**Hand-over after the visit: standard-size hobby servo with horns and mounting kit**

The customer sells radio-control cars, planes and robot kits under its own name and has everything made under contract. It needs a servo that fits the frames its buyers already own. Volume is 500,000 a year. It sells at the cheap end, so cost decides most arguments, but stripped gears are the complaint they want to end.

What it must do, at 6 V:
- Turn 180 degrees, at 462 degrees a second unloaded.
- Give 1.18 N m at stall, with a side pull of 59 N at the shaft's tip.
- Give 0.59 N m for 100 s from cold, or a third of the time, and 0.35 N m without a pause.
- Draw no more than 14.4 W. Hosts supply 4.8 to 7.2 V.

What it must fit:
- A frame opening of 41 x 20.5 mm, with screw holes on 48.6 x 10 mm. Some models have engines, so the mounting must soften vibration.
- At most 30 mm below the mounting tabs, and 55 mm overall with a horn screwed on.
- The standard 25-tooth output spline, 5.9 mm across, with an M3 screw.
- The usual three-way 2.54 mm plug, supply in the middle, on at least 250 mm of lead. The command is a 400 to 2,400 microsecond pulse at 50 Hz.

Mass stays under 65 g without the kit. Use is dry, and no sealing is asked. Buyers must be able to set an arm within 1.5 degrees of where they want it by choosing the spline tooth, and to open the case and change gears with hand tools.

We are a maker of small moulded and metal drives. Case moulds must open straight, without slides. Assembly is by hand at benches with small presses, and nobody adjusts gears on the line.

## Design

**Fitting the reduction into 20 mm**

The opening leaves a body of 40.5 x 20 mm. The largest round motor that passes between the side walls is 17 mm across. A brushed one with a 20 mm can, wound to 2.5 ohm, gives 5.3 mN m at stall and 21,200 rpm at 6 V. The torque asked for sets the ratio: the gears keep about 81%, and 1.18 / (0.0053 x 0.81) is about 275.

That winding would just miss the speed, at 127,200 / 275.7 = 461 degrees a second before any gear drag, and would stall at 6 / 2.5 = 2.4 A, which is all of the 14.4 W, with nothing for the board. So the motor is wound faster, to 2.0 ohm and 23,200 rpm, and its magnets are about 3% stronger. It gives the same 5.3 mN m at 2.6 A, or 2.6² x 2.0 = 13.5 W.

Three stages would need about 6.5:1 each. A 12-tooth pinion then wants a 78-tooth wheel, which is 20 mm over its tips even at module 0.25, as wide as the case. I take four: 12:64, 12:48, 12:48 and 13:42, or 275.7:1. At 95% a stage the train keeps 81%, so 5.3 mN m x 275.7 x 0.81 = 1.18 N m.

The four centre distances are 9.5, 9, 9 and 11 mm. Laid out in a row they put 38.5 mm between motor and output, and the motor and last wheel add 17 mm more. So the train folds back and forth between two pins, with 20.5 mm from motor to output.

The fold puts the second gear's pin only 0.5 mm from the motor's axis, right over its pinion. A hood on the case deck covers the pinion and carries that pin, and the second wheel is a hat whose hollow goes over the hood.

**Teeth that survive a stall**

At 1.18 N m the output wheel's 8.4 mm pitch radius gives 140 N on the teeth. Over 4 mm of face at module 0.4 that is 88 MPa before any form factor, already beyond nylon. With a form factor near 0.5 it is about 175 MPa, which free-cutting brass bears: half-hard, it yields near 300. The third wheel carries 53 N on 1.6 mm at module 0.3, about 220 MPa, so it is C45 steel. The second wheel can be brass again.

The second and third pinions are 42CrMo4. The last three stages use 25 degree teeth, so small pinions need no profile shift and the loaded wheels keep full teeth. I leave the flanks unhardened for cost; many stalls will wear them and add backlash.

The pinions of the three middle gears have stub teeth that press into plain wheel bores. The first wheel is only 0.8 mm thick, so its pinion is staked as well. That pinion is cold-drawn 304, which spreads without splitting.

**The centre pin**

Both meshes of the third gear push the same way: 140.5 + 53.4 = 194 N on a 1.47 mm pin. About 117 N goes to the upper end. A bare socket as deep as the pin's end, 1.95 mm, would see 117 / (1.47 x 1.95) = 41 MPa, next to the yield of ABS. A 4 x 1.5 mm brass bush at each end brings this to about 22 MPa. If the load sits at mid-mesh the pin bends to about 1,250 MPa, so it is hardened bearing steel.

**Output shaft, angle and stops**

The output runs in an MR106 in the top cover and an MR95 in its own underside, on a hollow boss of the deck. The first wheel passes beside that boss, which limits it to a 5 mm bearing. With 59 N at the tip and 155 N normal to the teeth, the bearings see up to about 145 N above and 170 N below; both go to the supplier for a static check. The deck boss bends to about 21 MPa. The shaft's weakest section is the 4.8 mm neck round the M3 thread, at 64 MPa in torsion.

Outer rings are pressed in and inner rings slide on, so the gears lift out by hand.

A 13 mm, 220 degree potentiometer hangs under the deck. Its split acetal blade springs into a slot in the output gear without play. The controller stops at 90 degrees each way. A steel pin in the gear meets moulded blocks at 95, before the potentiometer's own ends at 110. At stall the pin pushes with 1.18 / 0.0064 = 184 N on about 2 x 2 mm, or 45 MPa. That is about the yield of ABS, so a stall against the blocks, or forcing the horn, will dent them. This stays open: the pin and its seats must grow, or the blocks get metal faces, before release.

**Case, board and lead**

Gears go in from above, motor and potentiometer from below. A two-part case would need a loose plate between them, and another fit between motor and gears. So there are three ABS mouldings with the deck in the middle one, which sets the foot of every gear axis in one tool. A rim on it locates the top cover, which holds the upper ends. Aluminium would add about 19 g to an estimated 12 g of plastic and break the mass limit.

All three open straight. The strain relief's opening is split at the lower seam, and the potentiometer's clips are formed through windows in the deck. Four 2 x 30 screws enter from below and hold by about 4 mm of full thread in the top cover. Their 36 x 15.5 mm pattern leaves the output gear about 0.3 mm beside the posts.

The board is 17 x 16.6 mm, tilted between ledges and props beside the motor, with no screw. It carries fuse, controller, regulator and a four-MOSFET bridge. On a full 6 V the motor alone would stall at 6 / 2.0 = 3 A, or 18 W, so the controller reads the supply's voltage and current and holds the winding to 2.6 A and the whole servo's draw to 14.4 W, on 7.2 V too. The upper MOSFETs must not be swapped for a type with a lower threshold, or the lower switch's edge may turn them on. The host cuts the supply, but a bare battery won't, so the supply enters through a 4 A fast surface-mounted fuse. The servo never draws more than the winding's 2.6 A, 65% of the fuse's rating. At 8 A such a fuse opens within 5 s, in which the lead's copper, with 0.053 ohm and 1.1 J/K a metre, warms by 8² x 0.053 x 5 / 1.1 = 15 K. Whether it breaks a short on a strong 7.2 V pack is to be tested. Three cores, side by side, leave through a soft relief, squeezed by the closed case.

At this volume the case and nylon horns are moulded. The motor pinion is cut from drawn pinion wire, the thin first wheel is moulded in metal, and the other gears are turned and hobbed. Motor, potentiometer, bearings, screws and plug are bought.

The kit has a disc and horns with two, four and six arms, and rubber grommets with brass eyelets for the tabs. A leaflet on which holes take a heavy load isn't in it yet. Six arms on 25 teeth give a position every 360 / 150 = 2.4 degrees.

**Putting it together**

The lower bush is pressed in, the first gear slides sideways under the hood, the centre pin drops in and the end pin is pressed into the hood. The potentiometer goes in from below. Then come the second gear, the output gear and the third gear, grease, and the top cover. The case is turned over and the motor dropped in. The board is already soldered to its lead; it is stowed, the relief seated and the motor's tags soldered. A rubber ring slips over the motor's tail, and the bottom cover is screwed on.

The ring holds the motor, because glue would keep its pinion from being changed. The cover squeezes it by 0.4 mm of its 3.5 mm. With a modulus of 2.5 MPa and 35 mm² of rubber that is 2.5 x 0.4 / 3.5 x 35 = 10 N, and with a friction of 0.5 at 3.5 mm radius it resists 17 mN m, against the motor's 5.3. A rib on the cover, 0.2 mm under the tail, keeps the pinion in mesh if a blow squeezes the ring further. For repair, the same four screws free all the gears, and the motor with its pinion once its two wires are unsoldered.

**Check against the note**

The motor's maker has still to confirm the winding and the magnets; that holds up the release.

- Opening: met by the body, 40.5 x 20 mm. The soft nose stands 5.4 mm off the end and must bend as the servo is tilted in; to be tested.
- Screw holes, spline and M3, plug: met, with 48.6 x 10 mm, 25 teeth on 5.9 mm, and three ways at 2.54 mm, supply in the middle. Pulse: to be tested with the controller's program.
- Below the tabs: met, 26.9 mm. Overall with horn and screw: met, 47.3 mm.
- Mass: met, 55 g.
- Travel: met, 180 degrees. Speed: to be tested; 23,200 rpm is 139,200 degrees a second, and 139,200 / 275.7 = 505. The 43 in hand cover a gear drag of about 0.5 mN m at the motor.
- Stall torque: 1.18 N m by calculation through the gears, with 13.5 W in the motor (see Power); to be tested, and bearings to be confirmed. On a horn's inner holes it is missed: a single link at 7 mm takes 169 N and presses the nylon at about 52 MPa, too much once it is moist. Heavy loads belong on the outer holes of the arms, where a stall gives at most 88 / (1.3 x 2.5) = 27 MPa. The leaflet must say so, and keep the inner holes and the disc for light loads. The customer has yet to agree to that; otherwise those holes need metal eyes.
- Side pull of 59 N: met by the shaft, whose neck bends to 35 MPa, or about 120 with the torsion, against the brass's 300; bearings to be confirmed, also for the 72 to 88 N that a stall gives on the arms' outer holes.
- Duty: to be tested. At half current the motor makes 1.3² x 2.0 = 3.4 W. I estimate 38 K/W to the room, which allows 1.3 W for a 50 K rise. The winding then has about 2.4 ohm, so that is 0.34 N m, just short of 0.35: the motor must shed heat better, or the controller allow a warmer can.
- Power: to be tested; at stall the motor takes 13.5 W, about 0.1 ohm in lead, fuse and bridge takes 2.6² x 0.1 = 0.7 W, and the controller 0.1 W, or 14.3 W in all. The controller limits the whole servo's draw, so anything beyond 14.4 W comes off the stall torque. With the winding 50 K warmer that leaves about 1.1 N m; the customer is to be asked whether 1.18 must hold warm, which would need a stronger motor. Supply range: to be tested, since lowering a load can lift the rail of a host that takes no current back.
- Lead: met, about 300 mm.
- Arm setting: met with the six-arm horn, within 1.2 degrees.
- Vibration: to be tested.
- Stripped gears: open. The teeth bear a stall by calculation, but blows through the horn aren't worked out and need a load from the customer. Repeated stalls are to be tested on teeth and pins; if the output gear wears too fast, it must be steel.
- Opening and changing gears with hand tools: met; the motor's pinion is changed together with the motor, with a soldering iron for its two wires. The threads in ABS will wear with repeated use, and the rubber ring's grip on the motor is to be tested.
- Straight-opening case moulds and no gear adjustment: met; centres moulded 0.05 mm off take at most 2 x 0.05 x tan 25° = 0.05 mm of each mesh's 0.07 mm backlash.
- Cost: not costed; parts, tools and bench time must be priced for 500,000 a year before release.

design.py (build123d, millimetres) builds the pieces and their assembly, and ends with product, the parts list, where each made piece names the folder of its shop programs. Its other words: bodies: what moves as one, the first standing still; joins: how the copies of a body hold; joints: a tree, each at 0 in the pose drawn; couples: gears, screws, belts and cables; cables: drawn only; order: each copy with the way it comes from, and how far; show: about six seconds of the product at work; beside: lies by the product; yearly: how many are made in a year; spec: the ratings, loads, sizes and flows of such a product; drives: what moves each axis; tools: tool points with their payload. Part 1 of 2:

FILE: design.py
"""Standard-size metal-gear hobby servo, 180 degrees, with its horns and mounting kit beside it."""

import math

from build123d import *


# Case. Heights are from the base of the bottom cover; +x is the cable end.
CASE_L, CASE_W, CASE_R = 40.5, 20.0, 1.0  # at the upper seam; fits the standard 41 x 20.5 cut-out
DRAFT = 0.5
SHUT_OFF = 3  # the lean of faces where the mould's halves close on each other
STAND = 0.3  # the screw heads stand proud of the base
LOW_SEAM, DECK = 4.6, 25.6
SHOULDER, PLATEAU, LABEL_FACE = 34.7, 36.6, 37.2
PLATEAU_W, PLATEAU_D = 18.0, 19.8
LABEL_FROM, LABEL_TO = -14.0, -1.6
TONGUE_D, TONGUE_X = 4.8, -1.2
CRESCENT_D, CRESCENT_TOP = 13.4, 35.5
SHAFT_STEPS = [(13.2, 38.0), (11.0, 39.0)]  # diameter and top of each
SHAFT_HOLE = 6.4
EDGE_R = 0.4
LABEL_L, LABEL_W, LABEL_T, LABEL_R = 10.0, 15.4, 0.1, 0.5

# Tabs: the standard servo pattern of 48.6 x 10.
TAB_SPAN, TAB_W, TAB_T, TAB_Z, TAB_R = 53.6, 18.4, 2.5, 26.6, 1.5
MOUNT_L, MOUNT_W, MOUNT_D, MOUNT_SLOT = 48.6, 10.0, 4.4, 2.6
GROMMET_SEAT_D, GROMMET_SEAT_DEPTH = 6.6, 0.5
RIB_W, RIB_H = 1.1, 1.6

# Walls and rims
COVER_WALL, ROOF, MIDDLE_WALL, DECK_T, FLOOR_T = 1.2, 1.2, 1.4, 1.3, 1.2
RIM_T, RIM_H, RIM_PLAY, RIM_GAP, RIM_LEAD = 0.9, 0.7, 0.05, 9.0, 15
LIP_FROM, LIP_TO = -5.5, 14.9
CORNER_R, FLOOR_R = 0.6, 0.3

# Case screws
SCREW_L, SCREW_W = 36.0, 15.5  # far enough into the corners that the cover's posts leave the output gear its room
CASE_SCREW_D, CASE_SCREW_LENGTH, CASE_SCREW_HEAD = 2.0, 30.0, (3.8, 1.65)
SCREW_PILOT, SCREW_PILOT_TOP, SCREW_CLEAR = 1.6, 32.6, 2.1
COVER_POST_R, POST_R = 1.8, 2.1
HEAD_SEAT, HEAD_RECESS_R = 1.35, 2.1
HEAD_PAD_R, HEAD_PAD_TOP = HEAD_RECESS_R + MIDDLE_WALL, HEAD_SEAT + FLOOR_T  # the floor steps over each recess at its full thickness

# Gear train, 275.7 : 1. Module, pinion teeth, wheel teeth, the pinion's shift and pressure angle of each stage
# At 25 degrees the small pinions need no shift, so the loaded wheels keep their full, broad-rooted teeth.
STAGES = [(0.25, 12, 64, 0.3, 20), (0.3, 12, 48, 0, 25), (0.3, 12, 48, 0, 25), (0.4, 13, 42, 0, 25)]
BACKLASH = 0.035  # off each gear; it allows for moulded centres 0.05 off
CENTRES = [m * (pinion + wheel) / 2 for m, pinion, wheel, *_ in STAGES]
OUTPUT_X = CASE_L / 2 - 10.0
CENTRE_X = OUTPUT_X - CENTRES[3]
END_X = CENTRE_X - CENTRES[1]
MOTOR_X = CENTRE_X - CENTRES[0]
TRAVEL, STOP_ANGLE = 90, 95  # each way from neutral: the controller's limit, and the stop pin's
GEAR_ROOM, END_PLAY, GEAR_FLOAT, BREAK = 0.3, 0.05, 0.15, 0.15
FLOAT = 0.2  # left free wherever a cover closes on a stack of pieces

# Compound gears and their pins
PIN_BORE, PIN_D, PIN_GRIP = 1.5, 1.47, 0.02
PIN_TOP, END_PIN_Z, PIN_BOSS_D = 36.1, 28.35, 4.0
# Both meshes of the third gear push the centre pin the same way, 194 N at peak torque; a brass bush at each end spreads this over the case.
BUSH_D, BUSH_L, BUSH_GRIP, BUSH_BREAK, BUSH_LEDGE_D = 4.0, 1.5, 0.06, 0.1, 5.0
SMALL_SEAT, LARGE_SEAT, PRESS = 3.5, 5.0, 0.08  # bores of the wheels, and how much the stub teeth stand over
STAKE, STAKE_RING_D = 0.2, 3.2  # the first pinion's stub teeth are spread into a countersink by a ring punch, which strikes outside their roots
STAKED_PRESS = 0.04  # that pinion is soft and thin-walled, so it is pressed lightly and its bore stays free on the pin
MOTOR_PINION_Z, MOTOR_PINION_L, MOTOR_PINION_BORE = 25.4, 1.6, 1.5
WHEEL_1_Z, WHEEL_1_T, PINION_1_L = 25.8, 0.8, 2.35
WHEEL_2_Z, BRIM_T, HAT_H, CROWN_D, HOLLOW_D, CROWN_T, PINION_2_L = 26.9, 1.0, 5.1, 11.2, 8.5, 1.8, 4.05
WHEEL_3_Z, WHEEL_3_T, PINION_3_Z, PINION_3_L = 32.5, 1.6, 28.2, 5.8
DISH_D, DISH_DEPTH = 11.6, 0.3
HOOD_D, HOOD_ROOF_D, HOOD_CEILING = 6.6, 4.3, 27.45
PINION_2_Z = WHEEL_2_Z + HAT_H - CROWN_T
HOOD_TOP = PINION_2_Z - END_PLAY
CENTRE_PIN_Z = WHEEL_1_Z - BUSH_L  # the pin and its lower bush stand on one ledge
UPPER_BUSH_Z, END_BOSS_Z = PINION_3_Z + PINION_3_L + GEAR_FLOAT, PINION_2_Z + PINION_2_L + GEAR_FLOAT  # undersides of the top cover's bosses

# Output gear; OUTPUT_Z is the underside of its hub
OUTPUT_Z, SPLINE_TOP = 27.1, 43.0
HUB_D, HUB_H, OUTPUT_T = 14.6, 1.1, 4.0
COLLAR_D, NECK_D = 6.6, 4.8
SPLINE_D, SPLINE_ROOT_D, SPLINE_TEETH, SPLINE_L = 5.9, 5.35, 25, 4.2  # standard 25T servo spline
SPLINE_LAND = 0.12  # at crest and root, between straight V flanks
HORN_THREAD, HORN_PITCH, HORN_TAP_DRILL, HORN_SINK_D = 3.0, 0.5, 2.5, 3.6  # M3
HORN_THREAD_DEPTH, HORN_DRILL_DEPTH = 5.5, 6.8
SLOT_W, SLOT_L, SLOT_DEPTH = 1.6, 4.4, 2.0
STOP_PIN_D, STOP_PIN_L, STOP_PIN_R, STOP_PIN_DEPTH = 2.02, 5.5, 6.4, 3.0
STOP_PIN_HOLE, STOP_PIN_DRILLED = 2.0, 3.5
STOP_L, STOP_FROM, STOP_SEAT_D, STOP_FACE = 4.5, 5.2, 2.1, 0.3
STOP_CORE_D, STOP_CORE_AT = 1.4, (7.0, 3.3)  # cored against sink

# Open ball bearings, greased with the gears: bore, outside, width
UPPER_BEARING, LOWER_BEARING = (6.0, 10.0, 2.5), (5.0, 9.0, 2.5)  # MR106, MR95
UPPER_BEARING_Z, BEARING_BOSS_D, BEARING_RELIEF = 35.0, 12.4, 0.2
PLASTIC_GRIP = 0.04  # interference of a moulded seat
# The outer rings are pressed in; the inner rings slide on, so that no fit is made or undone through the balls.
JOURNAL_D, LOWER_SEAT_D = UPPER_BEARING[0] - 0.01, LOWER_BEARING[1] - 0.01  # g6 and N7
DECK_BOSS_D = LOWER_BEARING[0] - 0.02
UPPER_RELIEF_D, LOWER_RELIEF_D, DECK_SHOULDER_D = 8.6, 7.8, 5.9

# Motor
MOTOR_D, MOTOR_L, KNURL_D, KNURL_RIBS = 17.0, 20.0, 1.6, 8
MOTOR_SHAFT_D = MOTOR_PINION_BORE + 0.01
MOTOR_NOSE_D, MOTOR_NOSE_H, MOTOR_TAIL_D, MOTOR_TAIL_H = 4.5, 0.9, 5.0, 1.7
MOTOR_TAG_Y, MOTOR_TAG_H = 5.6, 2.0
MOTOR_SEAT_H, MOTOR_PLAY = 7.0, 0.05
MOTOR_RING_D, MOTOR_RING_BORE, MOTOR_RING_SQUEEZE = 8.6, 5.4, 0.4  # passes between the motor's tags, and round its tail and the rib below
UNDER_DECK = DECK - DECK_T

# Potentiometer
POT_D, POT_H, POT_SHAFT_D, POT_SHAFT_HOLE = 13.0, 6.0, 3.0, 3.2
POT_BLADE_T, POT_BLADE_SLIT, POT_BLADE_Z, POT_SHAFT_TOP = 1.66, 0.4, 28.3, 31.4  # the split acetal blade springs into the output's slot, without play
POT_KEY_W, POT_KEY_L, POT_SEAT_H, POT_SEAT_W, POT_PLAY = 2.0, 1.0, 2.5, 8.0, 0.05
POT_SWEEP = 220
POT_TAG_X, POT_TAG_PITCH, POT_TAG_H = -4.2, 2.5, 2.0
CLIP_W, CLIP_T, CLIP_BARB, CLIP_NOSE, CLIP_WINDOW = 3.0, 1.0, 0.4, 1.4, 1.4
CLIP_L = POT_H + 0.15  # from the deck to the barb, which latches with room to spare

# Board
BOARD_L, BOARD_W, BOARD_T, BOARD_R = 17.0, 16.6, 0.8, 0.5
BOARD_X, BOARD_Z, BOARD_TILT = 7.3, 11.3, 15
LEAD_PADS = [(6.4, y) for y in (-2.2, 0.0, 2.2)]  # ground, supply, command
MOTOR_PADS = [(-6.4, y) for y in (6.6, -6.6)]
POT_PADS = [(3.8, y) for y in (3.4, 5.1, 6.8)]  # 3.3 V, wiper, ground
POWER_HOLE, SIGNAL_HOLE = 1.0, 0.7
LEDGES_X, LEDGE_T, LEDGE_Y = (3.6, 14.0), 1.0, 7.6
PROP_X, PROP_L = 8.0, 3.0

# Strain relief and lead
RELIEF_FLANGE = (1.2, 7.0, 4.4)  # length, width, height
RELIEF_NOSE, RELIEF_ROOT, RELIEF_TIP = 4.2, (6.2, 3.8), (5.4, 2.9)
RELIEF_NECK, RELIEF_NECK_L, RELIEF_R = (5.6, 3.0), 1.1, 0.5
RELIEF_SQUEEZE = 0.4  # the neck is higher than its notch, so the closed case presses it onto the lead
CORE_D, MOTOR_WIRE_D, POT_WIRE_D = 1.25, 1.2, 0.8
POT_LOOP_X = 17.5
# The lead's middle core: x, y, z above the table, and the twist of the ribbon.
LEAD_WAY = [(31, 1, 5, -15), (35, 5, 7, -50), (37.5, 11, 10, -75), (37.5, 17.5, 14, -95), (35, 22.5, 19, -115), (30, 27.5, 24, -145),
            (22, 31, 28, -175), (11.5, 30.5, 29, -195), (0, 27.5, 24, -205), (-11, 24, 16, -210), (-25.5, 18.5, 7, -215), (-38, 9.5, 3, -225),
            (-47, -2, 2, -235), (-52, -15, 2, -250), (-53, -28.5, 2, -262), (-48.5, -40.5, 2, -262), (-40, -49, 2, -252), (-28.5, -52.5, 2, -242),
            (-13, -52, 2, -235), (4.5, -48, 1.8, -222), (24, -46, 1.5, -208), (44, -45.5, 1.2, -195), (62.5, -45.8, 1.2, -182)]

# Plug: standard JR servo socket, 2.54 pitch
PLUG_PITCH, PLUG_L, PLUG_W, PLUG_T, PLUG_COLLAR = 2.54, 14.0, 7.7, 2.5, (4.5, 8.0, 2.8)
PLUG_CAVITY, PLUG_MOUTH, PLUG_FRONT, PLUG_KEY = 1.7, 1.0, 0.8, 0.6
LATCH_FROM, LATCH_TO, LATCH_WINDOW, LATCH_W, LATCH_SLIT = 4.8, 8.0, 2.0, 1.2, 0.25
PLUG_AT, PLUG_TURN = (78.6, -43.2), 11

# Horns: standard 25T servo spline
HORN_T, HORN_H, HORN_HUB_D, HORN_SOCKET = 2.5, 5.5, 8.8, 3.2
HORN_SOCKET_D, HORN_RIB_TIP_D, HORN_GRIP = 5.92, 5.42, 0.01  # clear at crest and root, and this much tight on each flank
HORN_SCREW_HOLE, HORN_RECESS_D, HORN_RECESS, HORN_RING = 3.2, 6.0, 0.3, (7.6, 9.2)
EJECTOR_D, EJECTOR_DEPTH = 3.0, 0.1  # the ejectors' seats, round one hole of each arm
LINK_HOLE, LINK_PITCH, HORN_EDGE_R = 1.3, 3.0, 0.3
DISC_D, DISC_HOLE_R, DISC_HOLE_PITCH = 20.4, 7.3, 3.5
# arms, first hole, holes an arm, radius at the tip, width of an arm at its shoulder, the shoulder's place, diameter of the middle
TWO_ARM, FOUR_ARM, SIX_ARM = (2, 7.5, 4, 2.3, 9.6, 0, 12.0), (4, 7.0, 4, 2.0, 7.4, 7.5, 11.6), (6, 7.4, 3, 2.3, 8.4, 0, 11.6)

# Mounting kit
GROMMET_D, GROMMET_H, GROMMET_BORE, GROMMET_EDGE_R = 6.5, 4.0, 2.7, 0.45  # the bore grips the eyelet
EYELET_D, EYELET_L, EYELET_FLANGE_D, EYELET_T, EYELET_BEND = 2.9, 4.2, 4.8, 0.4, 0.4
MOUNT_SCREW_D, MOUNT_SCREW_LENGTH, MOUNT_SCREW_HEAD, WASHER_D, WASHER_T = 2.0, 9.0, (3.2, 1.6), 4.6, 0.5
HORN_SCREW_LENGTH, HORN_SCREW_HEAD = 6.0, (5.5, 2.0)  # JIS B 1111 pan head
SPARE_SCREW_D, SPARE_SCREW_LENGTH, SPARE_SCREW_HEAD = 2.6, 6.0, (5.2, 1.6)

# Where the kit lies: x, y and turn
DISC_AT, TWO_ARM_AT, FOUR_ARM_AT, SIX_ARM_AT = (53.6, 2.3, 36), (82.6, 22.0, -11), (78.8, 2.3, 43), (108.0, 1.1, 46)
GROMMETS_AT = [(58.8, -24.8), (70.3, -26.9), (81.7, -25.9), (93.4, -24.3)]
EYELETS_AT = [(123.3, -13.6, -92), (114.3, -29.0, -62), (119.7, -29.9, -80), (123.4, -31.8, -2)]
MOUNT_SCREWS_AT = [(119.3, -26.3, -15), (128.7, -25.7, 118), (122.5, -38.9, 140), (125.4, -42.4, 73)]
HORN_SCREW_AT, SPARE_SCREW_AT = (113.0, -20.6, -40), (134.2, -32.6, 188)

UP, DOWN = (Align.CENTER, Align.CENTER, Align.MIN), (Align.CENTER, Align.CENTER, Align.MAX)
SCREWS = [(sx * SCREW_L / 2, sy * SCREW_W / 2) for sx in (1, -1) for sy in (1, -1)]
BOARD_PLACE = Location((BOARD_X, 0, BOARD_Z), (0, BOARD_TILT, 0))


def level(z):
    return Plane.XY.offset(z)


def lean(height, angle=DRAFT):
    """How far a drafted wall leans over that height."""
    return height * math.tan(math.radians(angle))


def pinion(stage):
    """Module, teeth, shift and pressure angle of a stage's pinion."""
    module, teeth, _, shift, angle = STAGES[stage - 1]
    return module, teeth, shift, angle


def wheel(stage):
    """Module, teeth, shift and pressure angle of a stage's wheel."""
    module, _, teeth, shift, angle = STAGES[stage - 1]
    return module, teeth, -shift, angle


def tip_d(module, teeth, shift, _angle):
    return module * (teeth + 2 + 2 * shift)


LOW_INSET = lean(DECK - LOW_SEAM)  # the case is this much narrower a side at the lower seam
LANE = tip_d(*wheel(1)) + 2 * GEAR_ROOM  # the first wheel's way across the deck


def spline_corners(outer_d=SPLINE_D, inner_d=SPLINE_ROOT_D, grip=0.0):
    """The spline's flanks between two diameters, four corners a tooth, with a tooth on +x; grip thins each tooth a side."""
    crest = Vector(SPLINE_D / 2, SPLINE_LAND / 2)
    root = Vector(SPLINE_ROOT_D / 2, -SPLINE_LAND / 2).rotate(Axis.Z, 180 / SPLINE_TEETH)
    top, foot = (crest + (root - crest) * ((SPLINE_D - d) / (SPLINE_D - SPLINE_ROOT_D)) for d in (outer_d, inner_d))
    tooth = [Vector(p.X, side * (p.Y - grip)) for p, side in ((foot, -1), (top, -1), (top, 1), (foot, 1))]
    return [corner.rotate(Axis.Z, 360 * k / SPLINE_TEETH) for k in range(SPLINE_TEETH) for corner in tooth]


def spline_outline(z, *sizes):
    with BuildSketch(level(z)) as outline:
        Polygon(*spline_corners(*sizes), align=None)
    return outline.sketch


def gear_outline(z, module, teeth, shift, angle):
    """Involute teeth, 2.25 modules deep, with a tooth on +x."""
    alpha = math.radians(angle)
    pitch, tip = module * teeth / 2, tip_d(module, teeth, shift, angle) / 2
    base, root = pitch * math.cos(alpha), tip - 2.25 * module
    thickness = module * (math.pi / 2 + 2 * shift * math.tan(alpha)) - BACKLASH
    foot = max(base, root)

    def flank(r, side, tooth):
        roll = math.acos(min(base / r, 1))
        half = thickness / (2 * pitch) + math.tan(alpha) - alpha - math.tan(roll) + roll
        turn = 2 * math.pi * tooth / teeth + side * half
        return r * math.cos(turn), r * math.sin(turn)

    edges = []
    for k in range(teeth):
        for side in (-1, 1):
            edges.append(Edge.make_three_point_arc(*(flank(r, side, k) for r in (foot, (foot + tip) / 2, tip))))
            if root < foot:
                edges.append(Edge.make_line(flank(root, side, k), flank(foot, side, k)))
        crest = Vector(tip, 0).rotate(Axis.Z, 360 * k / teeth)
        edges.append(Edge.make_three_point_arc(flank(tip, -1, k), crest, flank(tip, 1, k)))
        edges.append(Edge.make_line(flank(root, 1, k), flank(root, -1, k + 1)))
    outline = Face(Wire(edges))
    return Pos(0, 0, z) * (outline if outline.normal_at().Z > 0 else -outline)


def case_outline(z, inset=0.0, post_r=None):
    """The case in plan, inset all round; with post_r, the room between the four screw posts."""
    with BuildSketch(level(z)) as outline:
        if post_r:
            Rectangle(CASE_L - 2 * inset, CASE_W - 2 * inset)
            with GridLocations(CASE_L, CASE_W, 2, 2):
                RectangleRounded(CASE_L - SCREW_L + 2 * post_r, CASE_W - SCREW_W + 2 * post_r, post_r, mode=Mode.SUBTRACT)
        else:
            RectangleRounded(CASE_L - 2 * inset, CASE_W - 2 * inset, CASE_R - inset)
    return outline.sketch


def disc(z, d, x=0.0, y=0.0):
    with BuildSketch(level(z)) as outline:
        with Locations((x, y)):
            Circle(d / 2)
    return outline.sketch


def strip(z, x0, x1, width, r=0.0, y=0.0):
    with BuildSketch(level(z)) as outline:
        with Locations(((x0 + x1) / 2, y)):
            RectangleRounded(x1 - x0, width, r) if r else Rectangle(x1 - x0, width)
    return outline.sketch


def half_section(points):
    """The section of a turned shape, from (diameter, height) points."""
    with BuildSketch(Plane.XZ) as section:
        Polygon(*[(d / 2, z) for d, z in points], align=None)
    return section.sketch


def across_x(x, width, height, r):
    with BuildSketch(Plane.YZ.offset(x)) as outline:
        RectangleRounded(width, height, r)
    return outline.sketch


def rounded_pad(outline, height, r=EDGE_R):
    """A drafted pad, or the core of a pocket, whose top edge is rounded."""
    with BuildPart() as pad:
        extrude(outline, height, taper=DRAFT)
        fillet(pad.faces().sort_by(Axis.Z)[-1].edges(), r)
    return pad.part


def case_core(z, wall, post_r, depth):
    """The room between walls and screw posts, from a seam up or down, with its corners rounded."""
    outline = case_outline(z, wall, post_r)
    corners = [v for v in outline.vertices() if abs(v.X) > SCREW_L / 2 + 0.1 or abs(v.Y) > SCREW_W / 2 + 0.1]
    with BuildPart() as core:
        extrude(outline, depth)
        draft(core.faces().filter_by(Axis.Z, reverse=True), Plane((0, 0, z), z_dir=(0, 0, depth)), DRAFT)
        uprights = core.edges().filter_by(lambda edge: edge.bounding_box().size.Z > abs(depth) / 2)
        fillet([uprights.sort_by_distance(corner)[0] for corner in corners], CORNER_R)
        fillet(core.faces().sort_by(Axis.Z)[-1 if depth > 0 else 0].edges(), FLOOR_R)
    return core.part


def lead_in(z, d, x, y=0.0, way=1, size=0.2):
    """The chamfer at the mouth of a hole that runs up (1) or down (-1) from z."""
    with BuildPart() as mouth:
        revolve(half_section([(0, z), (d + 2 * size, z), (d - 2 * size, z + 2 * way * size), (0, z + 2 * way * size)]))
    return Pos(x, y) * mouth.part


def relief_notch():
    """The opening for the strain relief's neck, half on each side of the lower seam."""
    with BuildPart() as notch:
        extrude(across_x(CASE_L / 2 - 3, *RELIEF_NECK, RELIEF_R), 4)
    return Pos(0, 0, LOW_SEAM) * notch.part


def mounting_tab():
    end = TAB_SPAN / 2
    with BuildPart() as tab:
        with BuildSketch(level(TAB_Z)) as plan:
            with Locations((CASE_L / 2 - COVER_WALL / 2, 0)):
                Rectangle(end - CASE_L / 2 + COVER_WALL / 2, TAB_W, align=(Align.MIN, Align.CENTER))
            fillet(plan.vertices().group_by(Axis.X)[-1], TAB_R)
        extrude(amount=TAB_T, taper=DRAFT)
        fillet(tab.edges().group_by(Axis.Z)[-1].filter_by_position(Axis.X, CASE_L / 2, TAB_SPAN), EDGE_R)
        with BuildSketch(Plane.XZ):  # wedge rib
            Polygon((CASE_L / 2 - 0.5, TAB_Z + TAB_T - 0.5), (end - EDGE_R, TAB_Z + TAB_T - 0.5), (end - EDGE_R, TAB_Z + TAB_T),
                    (CASE_L / 2 - 0.5, TAB_Z + TAB_T + RIB_H), align=None)
        extrude(amount=RIB_W / 2, both=True)
        with Locations(*[(MOUNT_L / 2, side * MOUNT_W / 2, TAB_Z) for side in (1, -1)]):
            Cylinder(MOUNT_D / 2, TAB_T, align=UP, mode=Mode.SUBTRACT)
            Box(MOUNT_D, MOUNT_SLOT, TAB_T, align=(Align.MIN, Align.CENTER, Align.MIN), mode=Mode.SUBTRACT)
            Cylinder(GROMMET_SEAT_D / 2, GROMMET_SEAT_DEPTH, align=UP, mode=Mode.SUBTRACT)
    return tab.part


def gear_room():
    """The inside of the top cover, round its posts, bosses and stops"""
    low, high = SHOULDER - ROOF, PLATEAU - ROOF
    inner_w = PLATEAU_W - 2 * ROOF
    cores = [
        case_core(DECK, COVER_WALL, COVER_POST_R, low - DECK),
        rounded_pad(disc(low, PLATEAU_D - 2 * ROOF, OUTPUT_X), high - low, FLOOR_R),
        rounded_pad(strip(low, LABEL_FROM + ROOF, OUTPUT_X, inner_w, 1), high - low, FLOOR_R),
        rounded_pad(strip(high, LABEL_FROM + 1.5 * ROOF, LABEL_TO - ROOF, inner_w - ROOF, 1), LABEL_FACE - PLATEAU, FLOOR_R),
    ]
    with BuildPart() as room:
        extrude(disc(DECK, tip_d(*wheel(4)) + 2 * GEAR_ROOM, OUTPUT_X), low - DECK, taper=DRAFT)
        for core in cores:
            add(core)
        with Locations((OUTPUT_X, 0, UPPER_BEARING_Z)):
            Cylinder(BEARING_BOSS_D / 2, 2, align=UP, mode=Mode.SUBTRACT)
        with Locations((CENTRE_X, 0, UPPER_BUSH_Z)):
            Cylinder(BUSH_D / 2 + ROOF, 2, align=UP, mode=Mode.SUBTRACT)
        with Locations((END_X, 0, END_BOSS_Z)):
            Cylinder(PIN_BOSS_D / 2, 2, align=UP, mode=Mode.SUBTRACT)
        with BuildSketch(level(WHEEL_3_Z)):  # two blocks, tied to roof and wall, take the stop pin in a round seat
            for side in (1, -1):
                with Locations(Location((OUTPUT_X, 0), side * STOP_ANGLE)):
                    with Locations((STOP_FROM, side * (STOP_FACE + STOP_L / 2))):
                        Rectangle(CASE_W / 2 - STOP_FROM, STOP_L, align=(Align.MIN, Align.CENTER))
                    with Locations((STOP_PIN_R, 0)):
                        Circle(STOP_SEAT_D / 2, mode=Mode.SUBTRACT)
                    with Locations((STOP_CORE_AT[0], side * STOP_CORE_AT[1])):
                        Circle(STOP_CORE_D / 2, mode=Mode.SUBTRACT)
            with Locations((CENTRE_X, 0)):
                Circle(tip_d(*wheel(3)) / 2 + GEAR_ROOM, mode=Mode.SUBTRACT)
        extrude(amount=high - WHEEL_3_Z, mode=Mode.SUBTRACT)
    return room.part


def make_top_cover():
    seat_d, seat_top = UPPER_BEARING[1] - PLASTIC_GRIP, UPPER_BEARING_Z + UPPER_BEARING[2]
    pads, tabs, room = [
        rounded_pad(case_outline(DECK), SHOULDER - DECK),
        rounded_pad(disc(SHOULDER - 1, PLATEAU_D, OUTPUT_X), PLATEAU - SHOULDER + 1),
        rounded_pad(strip(SHOULDER - 1, LABEL_TO - 3, OUTPUT_X, PLATEAU_W), PLATEAU - SHOULDER + 1),
        rounded_pad(strip(SHOULDER - 1, LABEL_FROM, LABEL_TO, PLATEAU_W, 0.6), LABEL_FACE - SHOULDER + 1),
        rounded_pad(disc(PLATEAU - 1, TONGUE_D, TONGUE_X), LABEL_FACE - PLATEAU + 1),
        rounded_pad(disc(SHOULDER - 1, CRESCENT_D, END_X), CRESCENT_TOP - SHOULDER + 1, EDGE_R / 2),
        *[rounded_pad(disc(PLATEAU - 1, d, OUTPUT_X), top - PLATEAU + 1, EDGE_R * 0.75) for d, top in SHAFT_STEPS],
    ], mounting_tab(), gear_room()
    with BuildPart() as cover:
        for pad in pads:
            add(pad)
        with PolarLocations(0, 2):
            add(tabs)
        add(room, mode=Mode.SUBTRACT)
        with Locations((OUTPUT_X, 0, UPPER_BEARING_Z)):  # MR106 seat; its shoulder touches the outer ring only
            Cylinder(seat_d / 2, seat_top - UPPER_BEARING_Z, align=UP, mode=Mode.SUBTRACT)
            Cylinder(UPPER_RELIEF_D / 2, seat_top + BEARING_RELIEF - UPPER_BEARING_Z, align=UP, mode=Mode.SUBTRACT)
            Cylinder(SHAFT_HOLE / 2, SPLINE_TOP - UPPER_BEARING_Z, align=UP, mode=Mode.SUBTRACT)
        add(lead_in(UPPER_BEARING_Z, seat_d, OUTPUT_X, size=BREAK), mode=Mode.SUBTRACT)
        extrude(disc(UPPER_BUSH_Z, BUSH_D - BUSH_GRIP, CENTRE_X), BUSH_L, mode=Mode.SUBTRACT)  # seat of the upper bush, with room for the pin's end
        add(lead_in(UPPER_BUSH_Z, BUSH_D - BUSH_GRIP, CENTRE_X, size=BUSH_BREAK), mode=Mode.SUBTRACT)
        extrude(disc(UPPER_BUSH_Z, PIN_BORE + FLOAT, CENTRE_X), PIN_TOP + FLOAT - UPPER_BUSH_Z, mode=Mode.SUBTRACT)
        extrude(disc(END_BOSS_Z, PIN_BORE, END_X), PIN_TOP + FLOAT - END_BOSS_Z, mode=Mode.SUBTRACT)  # the end pin's socket
        add(lead_in(END_BOSS_Z, PIN_BORE, END_X), mode=Mode.SUBTRACT)
        for x, y in SCREWS:
            extrude(disc(DECK, SCREW_PILOT + lean(SCREW_PILOT_TOP - DECK), x, y), SCREW_PILOT_TOP - DECK, taper=DRAFT, mode=Mode.SUBTRACT)
            add(lead_in(DECK, SCREW_PILOT, x, y), mode=Mode.SUBTRACT)
    return cover.part


def pinion_core():
    """The bore over the motor: it centres the motor's nose and rises into the hood, where it leans more for the hood's open side."""
    with BuildPart() as bore:
        extrude(disc(UNDER_DECK, MOTOR_NOSE_D + MOTOR_PLAY, MOTOR_X), DECK_T, taper=DRAFT)
        extrude(bore.faces().sort_by(Axis.Z)[-1], HOOD_CEILING - DECK, taper=SHUT_OFF)
    return bore.part


def wheel_1_room():
    """The lane across the deck by which the first wheel slides under the hood."""
    with BuildPart() as room:
        extrude(strip(DECK, CENTRE_X - LANE / 2, CENTRE_X + LANE / 2, 2 * HOOD_D), HOOD_TOP - DECK, taper=-DRAFT)
    return room.part


def deck_fittings():
    """What stands on the deck: rim, hood over the motor pinion and bearing boss"""
    inset, bearing_top = COVER_WALL + RIM_PLAY, OUTPUT_Z + LOWER_BEARING[2]
    inside = inset + RIM_T + RIM_H * math.tan(math.radians(RIM_LEAD))
    clear = wheel_1_room()
    with BuildPart() as fittings:
        extrude(strip(DECK, inset - CASE_L / 2, CASE_L / 2 - inset, CASE_W - 2 * inset), RIM_H, taper=RIM_LEAD)
        with BuildSketch(level(DECK)):  # the rim stays filled under the output, where the deck carries the bearing boss
            add(strip(0, inside - CASE_L / 2, CENTRE_X + LANE / 2, CASE_W - 2 * inside))
            with Locations(*SCREWS):
                Rectangle(2 * (COVER_POST_R + CORNER_R), 2 * (COVER_POST_R + CORNER_R))
            with Locations((CENTRE_X, 0)):
                Rectangle(RIM_GAP, CASE_W)
        extrude(amount=RIM_H, mode=Mode.SUBTRACT)
        extrude(disc(DECK, HOOD_D, MOTOR_X), HOOD_TOP - DECK, taper=DRAFT)
        extrude(disc(DECK, DECK_SHOULDER_D, OUTPUT_X), OUTPUT_Z - DECK, taper=2 * DRAFT)
        add(clear, mode=Mode.SUBTRACT)
        extrude(disc(HOOD_CEILING, HOOD_ROOF_D, MOTOR_X), HOOD_TOP - HOOD_CEILING, taper=DRAFT)
        with Locations((OUTPUT_X, 0, OUTPUT_Z)):  # takes the MR95's inner ring
            Cylinder(DECK_BOSS_D / 2, LOWER_BEARING[2] - END_PLAY, align=UP)
        chamfer(fittings.edges().filter_by(GeomType.CIRCLE).filter_by_position(Axis.Z, bearing_top - 0.1, bearing_top), BREAK)
    return fittings.part


def clip_flanks():
    """The outline that a clip shares with its window: both widen upward from the barb"""
    catch = UNDER_DECK - CLIP_L
    flank = [(CLIP_W / 2 + lean(z - catch, SHUT_OFF), z) for z in (catch - CLIP_NOSE, DECK + RIM_H)]
    with BuildSketch(Plane.XZ) as outline:
        Polygon(*flank, *[(-x, z) for x, z in reversed(flank)], align=None)
    return outline.sketch


def pot_clip():
    """One arm that snaps under the potentiometer, about the output's axis"""
    inner, catch = POT_D / 2 + POT_PLAY, UNDER_DECK - CLIP_L
    with BuildPart() as clip:
        extrude(clip_flanks(), POT_D, both=True)
        with BuildSketch(Plane.YZ):
            Polygon((inner, UNDER_DECK), (inner, catch), (inner - CLIP_BARB, catch), (inner - CLIP_BARB, catch - 0.3), (inner + 0.2, catch - CLIP_NOSE),
                    (inner + CLIP_T - lean(CLIP_L + CLIP_NOSE), catch - CLIP_NOSE), (inner + CLIP_T, UNDER_DECK), align=None)
        extrude(amount=CLIP_W, both=True, mode=Mode.INTERSECT)
    return clip.part


def clip_window():
    """The way of the mould's blade through the deck and down to a barb. One face drafts the clip, the other three shut on the core"""
    inner, catch, top = POT_D / 2 + POT_PLAY, UNDER_DECK - CLIP_L, DECK + RIM_H
    with BuildPart() as window:
        extrude(clip_flanks(), POT_D, both=True)
        with BuildSketch(Plane.YZ):
            Polygon((inner - CLIP_WINDOW, catch), (inner, catch), (inner + lean(top - catch), top), (inner - CLIP_WINDOW - lean(top - catch, SHUT_OFF), top), align=None)
        extrude(amount=CLIP_W, both=True, mode=Mode.INTERSECT)
    return window.part


def board_side(way):
    """All that lies above (1) the board, or below (-1) it and its float."""
    with BuildPart() as side:
        with Locations(BOARD_PLACE * Pos(0, 0, BOARD_T if way > 0 else -FLOAT)):
            Box(2 * CASE_L, 2 * CASE_W, CASE_L, align=UP if way > 0 else DOWN)
    return side.part


def motor_cradle():
    """The curved wall that closes the motor's pocket between the side walls"""
    bore = MOTOR_D + 2 * MOTOR_PLAY
    with BuildPart() as cradle:
        extrude(disc(UNDER_DECK, bore + 2 * ROOF, MOTOR_X), -MOTOR_SEAT_H, taper=DRAFT)
        extrude(disc(UNDER_DECK, bore, MOTOR_X), -MOTOR_SEAT_H, taper=-DRAFT, mode=Mode.SUBTRACT)
        extrude(strip(UNDER_DECK, MOTOR_X + 2.5, 0, CASE_W - 1), -MOTOR_SEAT_H, taper=DRAFT, mode=Mode.INTERSECT)
    return cradle.part


def under_deck_fittings():
    """What hangs from the deck: motor cradle, potentiometer seat, the ledge under the bush and the board ledges"""
    over_board, cradle = board_side(1), motor_cradle()
    grip, mouth = (POT_KEY_W - PLASTIC_GRIP) / 2, UNDER_DECK - POT_SEAT_H
    flank = [(grip + 2 * BREAK, mouth), (grip, mouth + 4 * BREAK), (grip, UNDER_DECK)]
    with BuildPart() as fittings:
        for x in LEDGES_X:
            for side in (1, -1):
                extrude(strip(UNDER_DECK, x - LEDGE_T / 2 - lean(12), x + LEDGE_T / 2 + lean(12), 2, y=side * (LEDGE_Y + 1 - lean(12))), LOW_SEAM - UNDER_DECK, taper=DRAFT)
        add(over_board, mode=Mode.INTERSECT)
        add(cradle)
        with BuildSketch(level(UNDER_DECK)):
            with Locations((OUTPUT_X, 0)):
                Circle(POT_D / 2 + POT_PLAY + RIM_T)
                Circle(POT_D / 2 + POT_PLAY, mode=Mode.SUBTRACT)
                Rectangle(CASE_W, POT_SEAT_W, mode=Mode.INTERSECT)
        extrude(amount=-POT_SEAT_H)
        with BuildSketch(Plane.YZ.offset(OUTPUT_X)):  # the slot flares at its mouth and grips the potentiometer's key without play
            Polygon(*flank, *[(-y, z) for y, z in reversed(flank)], align=None)
        extrude(amount=CASE_W / 2, mode=Mode.SUBTRACT)
        with BuildSketch(level(UNDER_DECK)):
            with Locations((CENTRE_X, 0)):
                Circle(BUSH_LEDGE_D / 2)
            with Locations((MOTOR_X, 0)):
                Circle(MOTOR_D / 2 + 3 * MOTOR_PLAY, mode=Mode.SUBTRACT)
        extrude(amount=-ROOF)
    return fittings.part


def make_middle_case():
    above, below, clip, window, bore, notch = deck_fittings(), under_deck_fittings(), pot_clip(), clip_window(), pinion_core(), relief_notch()
    core = case_core(LOW_SEAM, MIDDLE_WALL - LOW_INSET, POST_R - LOW_INSET, UNDER_DECK - LOW_SEAM)
    with BuildPart() as case:
        extrude(case_outline(DECK), LOW_SEAM - DECK, taper=DRAFT)
        add(core, mode=Mode.SUBTRACT)
        add(above)
        add(below)
        with Locations((OUTPUT_X, 0)), PolarLocations(0, 2):
            add(clip)
            add(window, mode=Mode.SUBTRACT)
        add(bore, mode=Mode.SUBTRACT)
        extrude(disc(UNDER_DECK, POT_SHAFT_HOLE, OUTPUT_X), POT_SHAFT_TOP - UNDER_DECK, taper=DRAFT, mode=Mode.SUBTRACT)
        extrude(disc(UNDER_DECK, BUSH_D - BUSH_GRIP, CENTRE_X), DECK_T, mode=Mode.SUBTRACT)  # seat of the lower bush
        add(lead_in(DECK, BUSH_D - BUSH_GRIP, CENTRE_X, way=-1, size=BUSH_BREAK), mode=Mode.SUBTRACT)
        extrude(disc(END_PIN_Z, PIN_D - PIN_GRIP, END_X), HOOD_TOP - END_PIN_Z, mode=Mode.SUBTRACT)  # the socket grips the end pin
        add(lead_in(HOOD_TOP, PIN_D - PIN_GRIP, END_X, way=-1), mode=Mode.SUBTRACT)
        for x, y in SCREWS:
            extrude(disc(DECK, SCREW_CLEAR + 2 * LOW_INSET, x, y), LOW_SEAM - DECK, taper=DRAFT, mode=Mode.SUBTRACT)
        add(notch, mode=Mode.SUBTRACT)
    return case.part


def board_props():
    """Two props that keep the board under its ledges without bending it"""
    lip_y = CASE_W / 2 - MIDDLE_WALL + LOW_INSET - RIM_PLAY
    under_board = board_side(-1)
    with BuildPart() as props:
        for side in (1, -1):
            extrude(strip(FLOOR_T, PROP_X - PROP_L / 2, PROP_X + PROP_L / 2, ROOF, y=side * (lip_y - ROOF / 2)), BOARD_Z, taper=DRAFT)
        add(under_board, mode=Mode.INTERSECT)
    return props.part


def head_pads():
    """The four steps of the floor over the screw heads' recesses"""
    pad = rounded_pad(disc(FLOOR_T, 2 * HEAD_PAD_R), HEAD_PAD_TOP - FLOOR_T, FLOOR_R)
    with BuildPart() as pads:
        with Locations(*SCREWS):
            add(pad)
        extrude(case_outline(FLOOR_T, MIDDLE_WALL / 2), HEAD_PAD_TOP, mode=Mode.INTERSECT)
    return pads.part


def make_bottom_cover():
    lip_y = CASE_W / 2 - MIDDLE_WALL + LOW_INSET - RIM_PLAY
    props, pads, notch = board_props(), head_pads(), relief_notch()
    core = case_core(LOW_SEAM, MIDDLE_WALL - LOW_INSET, POST_R, FLOOR_T - LOW_SEAM)
    with BuildPart() as cover:
        extrude(case_outline(LOW_SEAM, LOW_INSET), -LOW_SEAM, taper=DRAFT)
        fillet(cover.faces().sort_by(Axis.Z)[0].edges(), EDGE_R)
        add(core, mode=Mode.SUBTRACT)
        for side in (1, -1):  # lips that enter the middle case
            extrude(strip(LOW_SEAM, LIP_FROM, LIP_TO + 0.3, RIM_T + 0.2, y=side * (lip_y + 0.1 - RIM_T / 2)), FLOOR_T - LOW_SEAM, taper=-DRAFT)
            extrude(strip(LOW_SEAM, LIP_FROM, LIP_TO, RIM_T, y=side * (lip_y - RIM_T / 2)), RIM_H)
        add(props)
        add(pads)
        # A rib under the motor's tail keeps the pinion in mesh if a blow squeezes the rubber ring
        extrude(strip(FLOOR_T, MOTOR_X - MOTOR_TAIL_D / 2, MOTOR_X + MOTOR_TAIL_D / 2, RIM_T), UNDER_DECK - MOTOR_L - MOTOR_TAIL_H - FLOAT - FLOOR_T)
        with BuildSketch():  # the screw heads sit in open corners
            with GridLocations(CASE_L, CASE_W, 2, 2):
                RectangleRounded(CASE_L - SCREW_L + 2 * HEAD_RECESS_R, CASE_W - SCREW_W + 2 * HEAD_RECESS_R, HEAD_RECESS_R)
        extrude(amount=HEAD_SEAT, mode=Mode.SUBTRACT)
        for x, y in SCREWS:
            extrude(disc(LOW_SEAM, SCREW_CLEAR + 2 * RIM_PLAY, x, y), -LOW_SEAM, taper=DRAFT, mode=Mode.SUBTRACT)
        add(notch, mode=Mode.SUBTRACT)
    return cover.part


def make_label():
    with BuildPart() as label:
        with BuildSketch():
            RectangleRounded(LABEL_L, LABEL_W, LABEL_R)
        extrude(amount=LABEL_T)
    return label.part


def stepped_pinion(stage, length, seat, stub, press=PRESS):
    """A pinion whose lower end is turned down to stub teeth, which bite into the plain bore of its wheel."""
    d, stub_d = tip_d(*pinion(stage)), seat + press
    blank = half_section([(PIN_BORE, 0), (stub_d - 2 * BREAK, 0), (stub_d, BREAK), (stub_d, stub), (d + 1, stub), (d + 1, length), (PIN_BORE, length)])
    with BuildPart() as gear:
        extrude(gear_outline(0, *pinion(stage)), length)
        revolve(blank, mode=Mode.INTERSECT)
    return gear.part


def make_motor_pinion():
    with BuildPart() as gear:
        extrude(gear_outline(0, *pinion(1)), MOTOR_PINION_L)
        Hole(MOTOR_PINION_BORE / 2)
    return gear.part


def pinion_1_blank():
    return stepped_pinion(2, PINION_1_L, SMALL_SEAT, WHEEL_1_T, STAKED_PRESS)


def make_pinion_1():
    """As staked. Cold-drawn 304 spreads without splitting, and is still harder than the two wheels that it meets."""
    blank = pinion_1_blank()
    with BuildPart() as gear:
        extrude(gear_outline(0, *pinion(2)), STAKE)
        revolve(half_section([(PIN_BORE, 0), (SMALL_SEAT + 2 * STAKE, 0), (SMALL_SEAT, STAKE), (PIN_BORE, STAKE)]), mode=Mode.INTERSECT)
        add(blank)
        revolve(half_section([(STAKE_RING_D - 2 * BREAK, 0), (STAKE_RING_D + 2 * BREAK, 0), (STAKE_RING_D, BREAK)]), mode=Mode.SUBTRACT)
    return gear.part


def make_pinion_2():
    return stepped_pinion(3, PINION_2_L, SMALL_SEAT, CROWN_T)


PINION_3_STUB = PINION_3_Z + PINION_3_L - WHEEL_3_Z


def make_pinion_3():
    return stepped_pinion(4, PINION_3_L, LARGE_SEAT, PINION_3_STUB)


def make_wheel_1():
    with BuildPart() as gear:
        extrude(gear_outline(0, *wheel(1)), WHEEL_1_T)
        Hole(SMALL_SEAT / 2)
        add(lead_in(0, SMALL_SEAT, 0, size=STAKE), mode=Mode.SUBTRACT)
    return gear.part


def make_wheel_2():
    with BuildPart() as gear:
        extrude(gear_outline(0, *wheel(2)), BRIM_T)
        Cylinder(CROWN_D / 2, HAT_H, align=UP)
        chamfer(gear.faces().sort_by(Axis.Z)[-1].edges(), 2 * BREAK)
        Cylinder(HOLLOW_D / 2, HAT_H - CROWN_T, align=UP, mode=Mode.SUBTRACT)
        Hole(SMALL_SEAT / 2)
        add(lead_in(HAT_H, SMALL_SEAT, 0, way=-1, size=0.1), mode=Mode.SUBTRACT)
    return gear.part


def make_wheel_3():
    with BuildPart() as gear:
        extrude(gear_outline(0, *wheel(3)), WHEEL_3_T)
        with BuildSketch(level(WHEEL_3_T)):
            Circle(DISH_D / 2)
        extrude(amount=-DISH_DEPTH, mode=Mode.SUBTRACT)
        Hole(LARGE_SEAT / 2)
        add(lead_in(0, LARGE_SEAT, 0, size=0.1), mode=Mode.SUBTRACT)
    return gear.part


OUTPUT_L = SPLINE_TOP - OUTPUT_Z
WHEEL_TOP = HUB_H + OUTPUT_T
COLLAR_TOP = UPPER_BEARING_Z - FLOAT - OUTPUT_Z
JOURNAL_TO = UPPER_BEARING_Z + UPPER_BEARING[2] - OUTPUT_Z
RECESS_DEPTH = LOWER_BEARING[2] + BEARING_RELIEF


def make_output_gear():
    d, journal, spline_from = tip_d(*wheel(4)), JOURNAL_D, OUTPUT_L - SPLINE_L
    with BuildPart() as gear:
        extrude(spline_outline(spline_from), SPLINE_L)
        revolve(half_section([(SPLINE_D - 4 * BREAK, OUTPUT_L), (SPLINE_D + 4 * BREAK, OUTPUT_L - 4 * BREAK), (SPLINE_D + 4 * BREAK, OUTPUT_L)]), mode=Mode.SUBTRACT)
        revolve(half_section([(0, 0), (HUB_D - 2 * BREAK, 0), (HUB_D, BREAK), (HUB_D, HUB_H), (COLLAR_D, HUB_H), (COLLAR_D, COLLAR_TOP), (journal, COLLAR_TOP),
                              (journal, JOURNAL_TO - BREAK), (journal - 2 * BREAK, JOURNAL_TO), (NECK_D, JOURNAL_TO), (NECK_D, spline_from), (0, spline_from)]))
        extrude(gear_outline(HUB_H, *wheel(4)).rotate(Axis.Z, 180 / wheel(4)[1]), OUTPUT_T)
        revolve(half_section([(d - 4 * BREAK, WHEEL_TOP), (d + 4 * BREAK, WHEEL_TOP - 4 * BREAK), (d + 4 * BREAK, WHEEL_TOP)]), mode=Mode.SUBTRACT)  # leads the pinion in
        Cylinder(LOWER_SEAT_D / 2, LOWER_BEARING[2], align=UP, mode=Mode.SUBTRACT)  # MR95 seat
        Cylinder(LOWER_RELIEF_D / 2, RECESS_DEPTH, align=UP, mode=Mode.SUBTRACT)
        add(lead_in(0, LOWER_SEAT_D, 0), mode=Mode.SUBTRACT)
        with BuildSketch(level(RECESS_DEPTH)):  # takes the potentiometer's blade
            SlotOverall(SLOT_L, SLOT_W)
        extrude(amount=SLOT_DEPTH, mode=Mode.SUBTRACT)
        revolve(half_section([(0, OUTPUT_L), (HORN_SINK_D, OUTPUT_L), (HORN_THREAD, OUTPUT_L - (HORN_SINK_D - HORN_THREAD) / 2), (HORN_THREAD, OUTPUT_L - HORN_THREAD_DEPTH),
                              (HORN_TAP_DRILL, OUTPUT_L - HORN_THREAD_DEPTH), (HORN_TAP_DRILL, OUTPUT_L - HORN_DRILL_DEPTH), (0, OUTPUT_L - HORN_DRILL_DEPTH - 0.3 * HORN_TAP_DRILL)]), mode=Mode.SUBTRACT)
        with Locations((STOP_PIN_R, 0, WHEEL_TOP)):
            Cylinder(STOP_PIN_HOLE / 2, STOP_PIN_DRILLED, align=DOWN, mode=Mode.SUBTRACT)
    return gear.part


def plain_pin(d, length):
    with BuildPart() as pin:
        Cylinder(d / 2, length, align=UP)
        chamfer(pin.edges().filter_by(GeomType.CIRCLE), BREAK)
    return pin.part


def make_centre_pin():
    return plain_pin(PIN_D, PIN_TOP - CENTRE_PIN_Z)


def make_end_pin():
    return plain_pin(PIN_D, PIN_TOP - END_PIN_Z)


def make_stop_pin():
    return plain_pin(STOP_PIN_D, STOP_PIN_L)


def make_pin_bush():
    with BuildPart() as bush:
        Cylinder(BUSH_D / 2, BUSH_L, align=UP)
        Hole(PIN_BORE / 2)
        chamfer(bush.edges().filter_by(GeomType.CIRCLE).group_by(SortBy.RADIUS)[-1], BUSH_BREAK)
        chamfer(bush.edges().filter_by(GeomType.CIRCLE).group_by(SortBy.RADIUS)[0], BREAK)
    return bush.part


def bearing_ring(sizes, outer):
    bore, outside, width = sizes
    split = bore + (outside - bore) * 0.3
    with BuildPart() as ring:
        with BuildSketch():
            Circle(outside / 2 if outer else split / 2)
            Circle(split / 2 + 0.02 if outer else bore / 2, mode=Mode.SUBTRACT)
        extrude(amount=width)
        chamfer(ring.edges().filter_by(GeomType.CIRCLE).group_by(SortBy.RADIUS)[-1 if outer else 0], 0.1)
        if outer:
            with Locations((0, 0, 0), (0, 0, width)):
                Cylinder((bore + (outside - bore) * 0.72) / 2, 0.3, mode=Mode.SUBTRACT)
    return ring.part


def make_upper_outer_ring():
    return bearing_ring(UPPER_BEARING, True)


def make_upper_inner_ring():
    return bearing_ring(UPPER_BEARING, False)


def make_lower_outer_ring():
    return bearing_ring(LOWER_BEARING, True)


def make_lower_inner_ring():
    return bearing_ring(LOWER_BEARING, False)


def make_motor():
    """Its front face lies on z = 0."""
    with BuildPart() as motor:
        Cylinder(MOTOR_D / 2, MOTOR_L, align=DOWN)
        fillet(motor.edges().filter_by(GeomType.CIRCLE), 0.6)
        Cylinder(MOTOR_NOSE_D / 2, MOTOR_NOSE_H, align=UP)
        with Locations((0, 0, -MOTOR_L)):
            Cylinder(MOTOR_TAIL_D / 2, MOTOR_TAIL_H, align=DOWN)
        fillet(motor.edges().group_by(Axis.Z)[0], 1.0)
        with Locations(*[(0, side * MOTOR_TAG_Y, -MOTOR_L) for side in (1, -1)]):
            Box(0.3, 1.8, MOTOR_TAG_H, align=DOWN)
        with Locations((0, 0, MOTOR_NOSE_H)):
            Cylinder(MOTOR_SHAFT_D / 2 + 0.02, MOTOR_NOSE_H + MOTOR_L + 0.5, align=DOWN, mode=Mode.SUBTRACT)
    return motor.part


def make_motor_shaft():
    """Its end is knurled to bite into the pinion's drilled bore."""
    seat = MOTOR_PINION_Z - UNDER_DECK + MOTOR_L + 0.5
    plain = plain_pin(MOTOR_SHAFT_D, seat + MOTOR_PINION_L)
    with BuildPart() as shaft:
        add(plain)
        with BuildSketch(level(seat + BREAK)):
            with PolarLocations(KNURL_D / 2 - BREAK, KNURL_RIBS):
                RegularPolygon(BREAK, 4)
        extrude(amount=MOTOR_PINION_L - 3 * BREAK)
    return shaft.part

def make_motor_ring():
    """Rubber, higher than its room, so the closed case presses the motor against the deck and keeps its can from turning."""
    with BuildPart() as ring:
        Cylinder(MOTOR_RING_D / 2, UNDER_DECK - MOTOR_L - FLOOR_T + MOTOR_RING_SQUEEZE, align=UP)
        Hole(MOTOR_RING_BORE / 2)
    return ring.part


def make_potentiometer():
    """Its front face lies on z = 0."""
    with BuildPart() as pot:
        Cylinder(POT_D / 2, POT_H, align=DOWN)
        chamfer(pot.edges().group_by(Axis.Z)[-1], 2 * BREAK)
        with Locations((POT_D / 2, 0, 0)):
            Box(2 * POT_KEY_L, POT_KEY_W, POT_SEAT_H, align=DOWN)
        with Locations((POT_TAG_X, 0, -POT_H)), GridLocations(0, POT_TAG_PITCH, 1, 3):
            Box(0.3, 1.2, POT_TAG_H, align=DOWN)
        Cylinder(POT_SHAFT_D / 2 + 0.02, POT_H - 1, align=DOWN, mode=Mode.SUBTRACT)
    return pot.part


def make_potentiometer_shaft():
    with BuildPart() as shaft:
        with Locations((0, 0, 1 - POT_H)):
            Cylinder(POT_SHAFT_D / 2, POT_SHAFT_TOP - UNDER_DECK + POT_H - 1, align=UP)
        with Locations((0, 0, POT_BLADE_Z - UNDER_DECK)), GridLocations(0, POT_BLADE_T + POT_SHAFT_D, 1, 2):
            Box(POT_SHAFT_D, POT_SHAFT_D, POT_H, align=UP, mode=Mode.SUBTRACT)
        chamfer(shaft.edges().group_by(Axis.Z)[-1].filter_by(Axis.X), 2 * BREAK)
        with Locations((0, 0, POT_BLADE_Z - UNDER_DECK)):
            Box(POT_SHAFT_D, POT_BLADE_SLIT, POT_H, align=UP, mode=Mode.SUBTRACT)
    return shaft.part


def make_board():
    with BuildPart() as board:
        with BuildSketch():
            RectangleRounded(BOARD_L, BOARD_W, BOARD_R)
            with Locations(*LEAD_PADS, *MOTOR_PADS):
                Circle(POWER_HOLE / 2, mode=Mode.SUBTRACT)
            with Locations(*POT_PADS):
                Circle(SIGNAL_HOLE / 2, mode=Mode.SUBTRACT)
        extrude(amount=BOARD_T)
    return board.part


RELIEF_X = CASE_L / 2 - LOW_INSET + lean(RELIEF_FLANGE[2] / 2)
RELIEF_FROM, RELIEF_TO = -RELIEF_NECK_L - RELIEF_FLANGE[0], RELIEF_FLANGE[0] + RELIEF_NOSE


def make_strain_relief():
    """Along x, with the case's outer face at x = 0."""
    length, width, height = RELIEF_FLANGE
    with BuildPart() as relief:
        extrude(across_x(0, width, height, RELIEF_R), length)
        loft([across_x(length, *RELIEF_ROOT, RELIEF_R), across_x(RELIEF_TO, *RELIEF_TIP, RELIEF_R)])
        extrude(across_x(0, RELIEF_NECK[0], RELIEF_NECK[1] + RELIEF_SQUEEZE, RELIEF_R), -RELIEF_NECK_L)
        extrude(across_x(RELIEF_FROM, width, height, RELIEF_R), length)
        with BuildSketch(Plane.YZ.offset(RELIEF_FROM)):
            SlotOverall(3 * CORE_D, CORE_D)
        extrude(amount=RELIEF_TO - RELIEF_FROM, mode=Mode.SUBTRACT)
    return relief.part


def make_plug_housing():
    """Along x from the wire end; the latches face down."""
    along = (Align.MIN, Align.CENTER, Align.CENTER)
    with BuildPart() as plug:
        with Locations((0, 0, (PLUG_T - PLUG_COLLAR[2]) / 2)):
            Box(PLUG_L, PLUG_W, PLUG_T, align=along)
        chamfer(plug.edges().filter_by(Axis.X).group_by(Axis.Z)[-1], PLUG_KEY * 0.7)  # keys the plug
        Box(*PLUG_COLLAR, align=along)
        with GridLocations(0, PLUG_PITCH, 1, 3):
            Box(PLUG_L - PLUG_FRONT, PLUG_CAVITY, PLUG_CAVITY, align=along, mode=Mode.SUBTRACT)
            Box(PLUG_L, PLUG_MOUTH, PLUG_MOUTH, align=along, mode=Mode.SUBTRACT)
            with Locations((LATCH_TO, 0, -PLUG_T / 2)):  # a window before each latch, and a slit on both its sides
                Box(LATCH_WINDOW, LATCH_W + 2 * LATCH_SLIT, PLUG_MOUTH, align=along, mode=Mode.SUBTRACT)
            with Locations(*[(LATCH_FROM, side * (LATCH_W + LATCH_SLIT) / 2, -PLUG_T / 2) for side in (1, -1)]):
                Box(LATCH_TO - LATCH_FROM, LATCH_SLIT, PLUG_MOUTH, align=along, mode=Mode.SUBTRACT)
    return plug.part


def make_plug_contact():
    along = (Align.MIN, Align.CENTER, Align.CENTER)
    with BuildPart() as contact:
        with Locations((1, 0, 0)):
            Box(PLUG_L - PLUG_FRONT - 1, PLUG_CAVITY, PLUG_CAVITY, align=along)
            Box(4, CORE_D + 0.05, CORE_D + 0.05, align=along, mode=Mode.SUBTRACT)  # crimp barrel
        with Locations((PLUG_L - 6, 0, 0)):
            Box(6, 0.64, 0.64, align=along, mode=Mode.SUBTRACT)  # takes the standard square header pin
    return contact.part


def horn(plan, holes, ejectors):
    """A horn with its hub up: the plate in plan, and the places of its link holes and ejector seats."""
    socket_floor = HORN_H - HORN_SOCKET
    with BuildPart() as part:
        extrude(plan, HORN_T)
        Cylinder(HORN_HUB_D / 2, HORN_H, align=UP)
        fillet(part.faces().sort_by(Axis.Z)[-1].edges(), HORN_EDGE_R)
        fillet(part.faces().sort_by(Axis.Z)[0].edges(), HORN_EDGE_R)
        fillet(part.edges().filter_by_position(Axis.Z, HORN_T - 0.1, HORN_T + 0.1), HORN_EDGE_R)
        extrude(spline_outline(socket_floor, HORN_SOCKET_D, HORN_RIB_TIP_D, HORN_GRIP), HORN_SOCKET, mode=Mode.SUBTRACT)
        add(lead_in(HORN_H, SPLINE_D - 0.1, 0, way=-1, size=0.3), mode=Mode.SUBTRACT)
        Cylinder(HORN_SCREW_HOLE / 2, HORN_H, align=UP, mode=Mode.SUBTRACT)
        Cylinder(HORN_RECESS_D / 2, HORN_RECESS, align=UP, mode=Mode.SUBTRACT)
        with BuildSketch():  # a groove leaves a rim round the screw's head
            Circle(HORN_RING[1] / 2)
            Circle(HORN_RING[0] / 2, mode=Mode.SUBTRACT)
        extrude(amount=HORN_RECESS, mode=Mode.SUBTRACT)
        with Locations(*holes):
            Cylinder(LINK_HOLE / 2, HORN_T, align=UP, mode=Mode.SUBTRACT)
        with Locations((0, 0, HORN_T)), Locations(*ejectors):
            Cylinder(EJECTOR_D / 2, EJECTOR_DEPTH, align=DOWN, mode=Mode.SUBTRACT)
    return part.part


def armed_horn(arms, first, count, tip_r, root_w, shoulder, middle_d):
    last = first + (count - 1) * LINK_PITCH
    side = math.hypot(last - shoulder, root_w / 2)
    slope = math.asin(root_w / 2 / side) - math.asin(tip_r / side)
    touch = (last + tip_r * math.sin(slope), tip_r * math.cos(slope))
    with BuildSketch() as arm:
        with BuildLine():
            Polyline(touch, (shoulder, root_w / 2), (shoulder, -root_w / 2), (touch[0], -touch[1]))
            ThreePointArc((touch[0], -touch[1]), (last + tip_r, 0), touch)
        make_face()
        if shoulder:
            Rectangle(shoulder, root_w, align=(Align.MIN, Align.CENTER))
    with BuildSketch() as plan:
        Circle(middle_d / 2)
        with PolarLocations(0, arms):
            add(arm.sketch)
        fillet([v for v in plan.vertices() if math.hypot(v.X, v.Y) < first and abs(v.Y) > 0.1 or arms == 6 and math.hypot(v.X, v.Y) < first], 0.5)
    holes = [Vector(first + k * LINK_PITCH, 0).rotate(Axis.Z, 360 * a / arms) for a in range(arms) for k in range(count)]
    return horn(plan.sketch, holes, holes[1::count])


def make_disc_horn():
    holes = [Vector(DISC_HOLE_R, k * DISC_HOLE_PITCH).rotate(Axis.Z, 90 * a) for a in range(4) for k in (-1, 0, 1)]
    return horn(disc(0, DISC_D), holes, holes[1::3])


def make_two_arm_horn():
    return armed_horn(*TWO_ARM)


def make_four_arm_horn():
    return armed_horn(*FOUR_ARM)


def make_six_arm_horn():
    return armed_horn(*SIX_ARM)
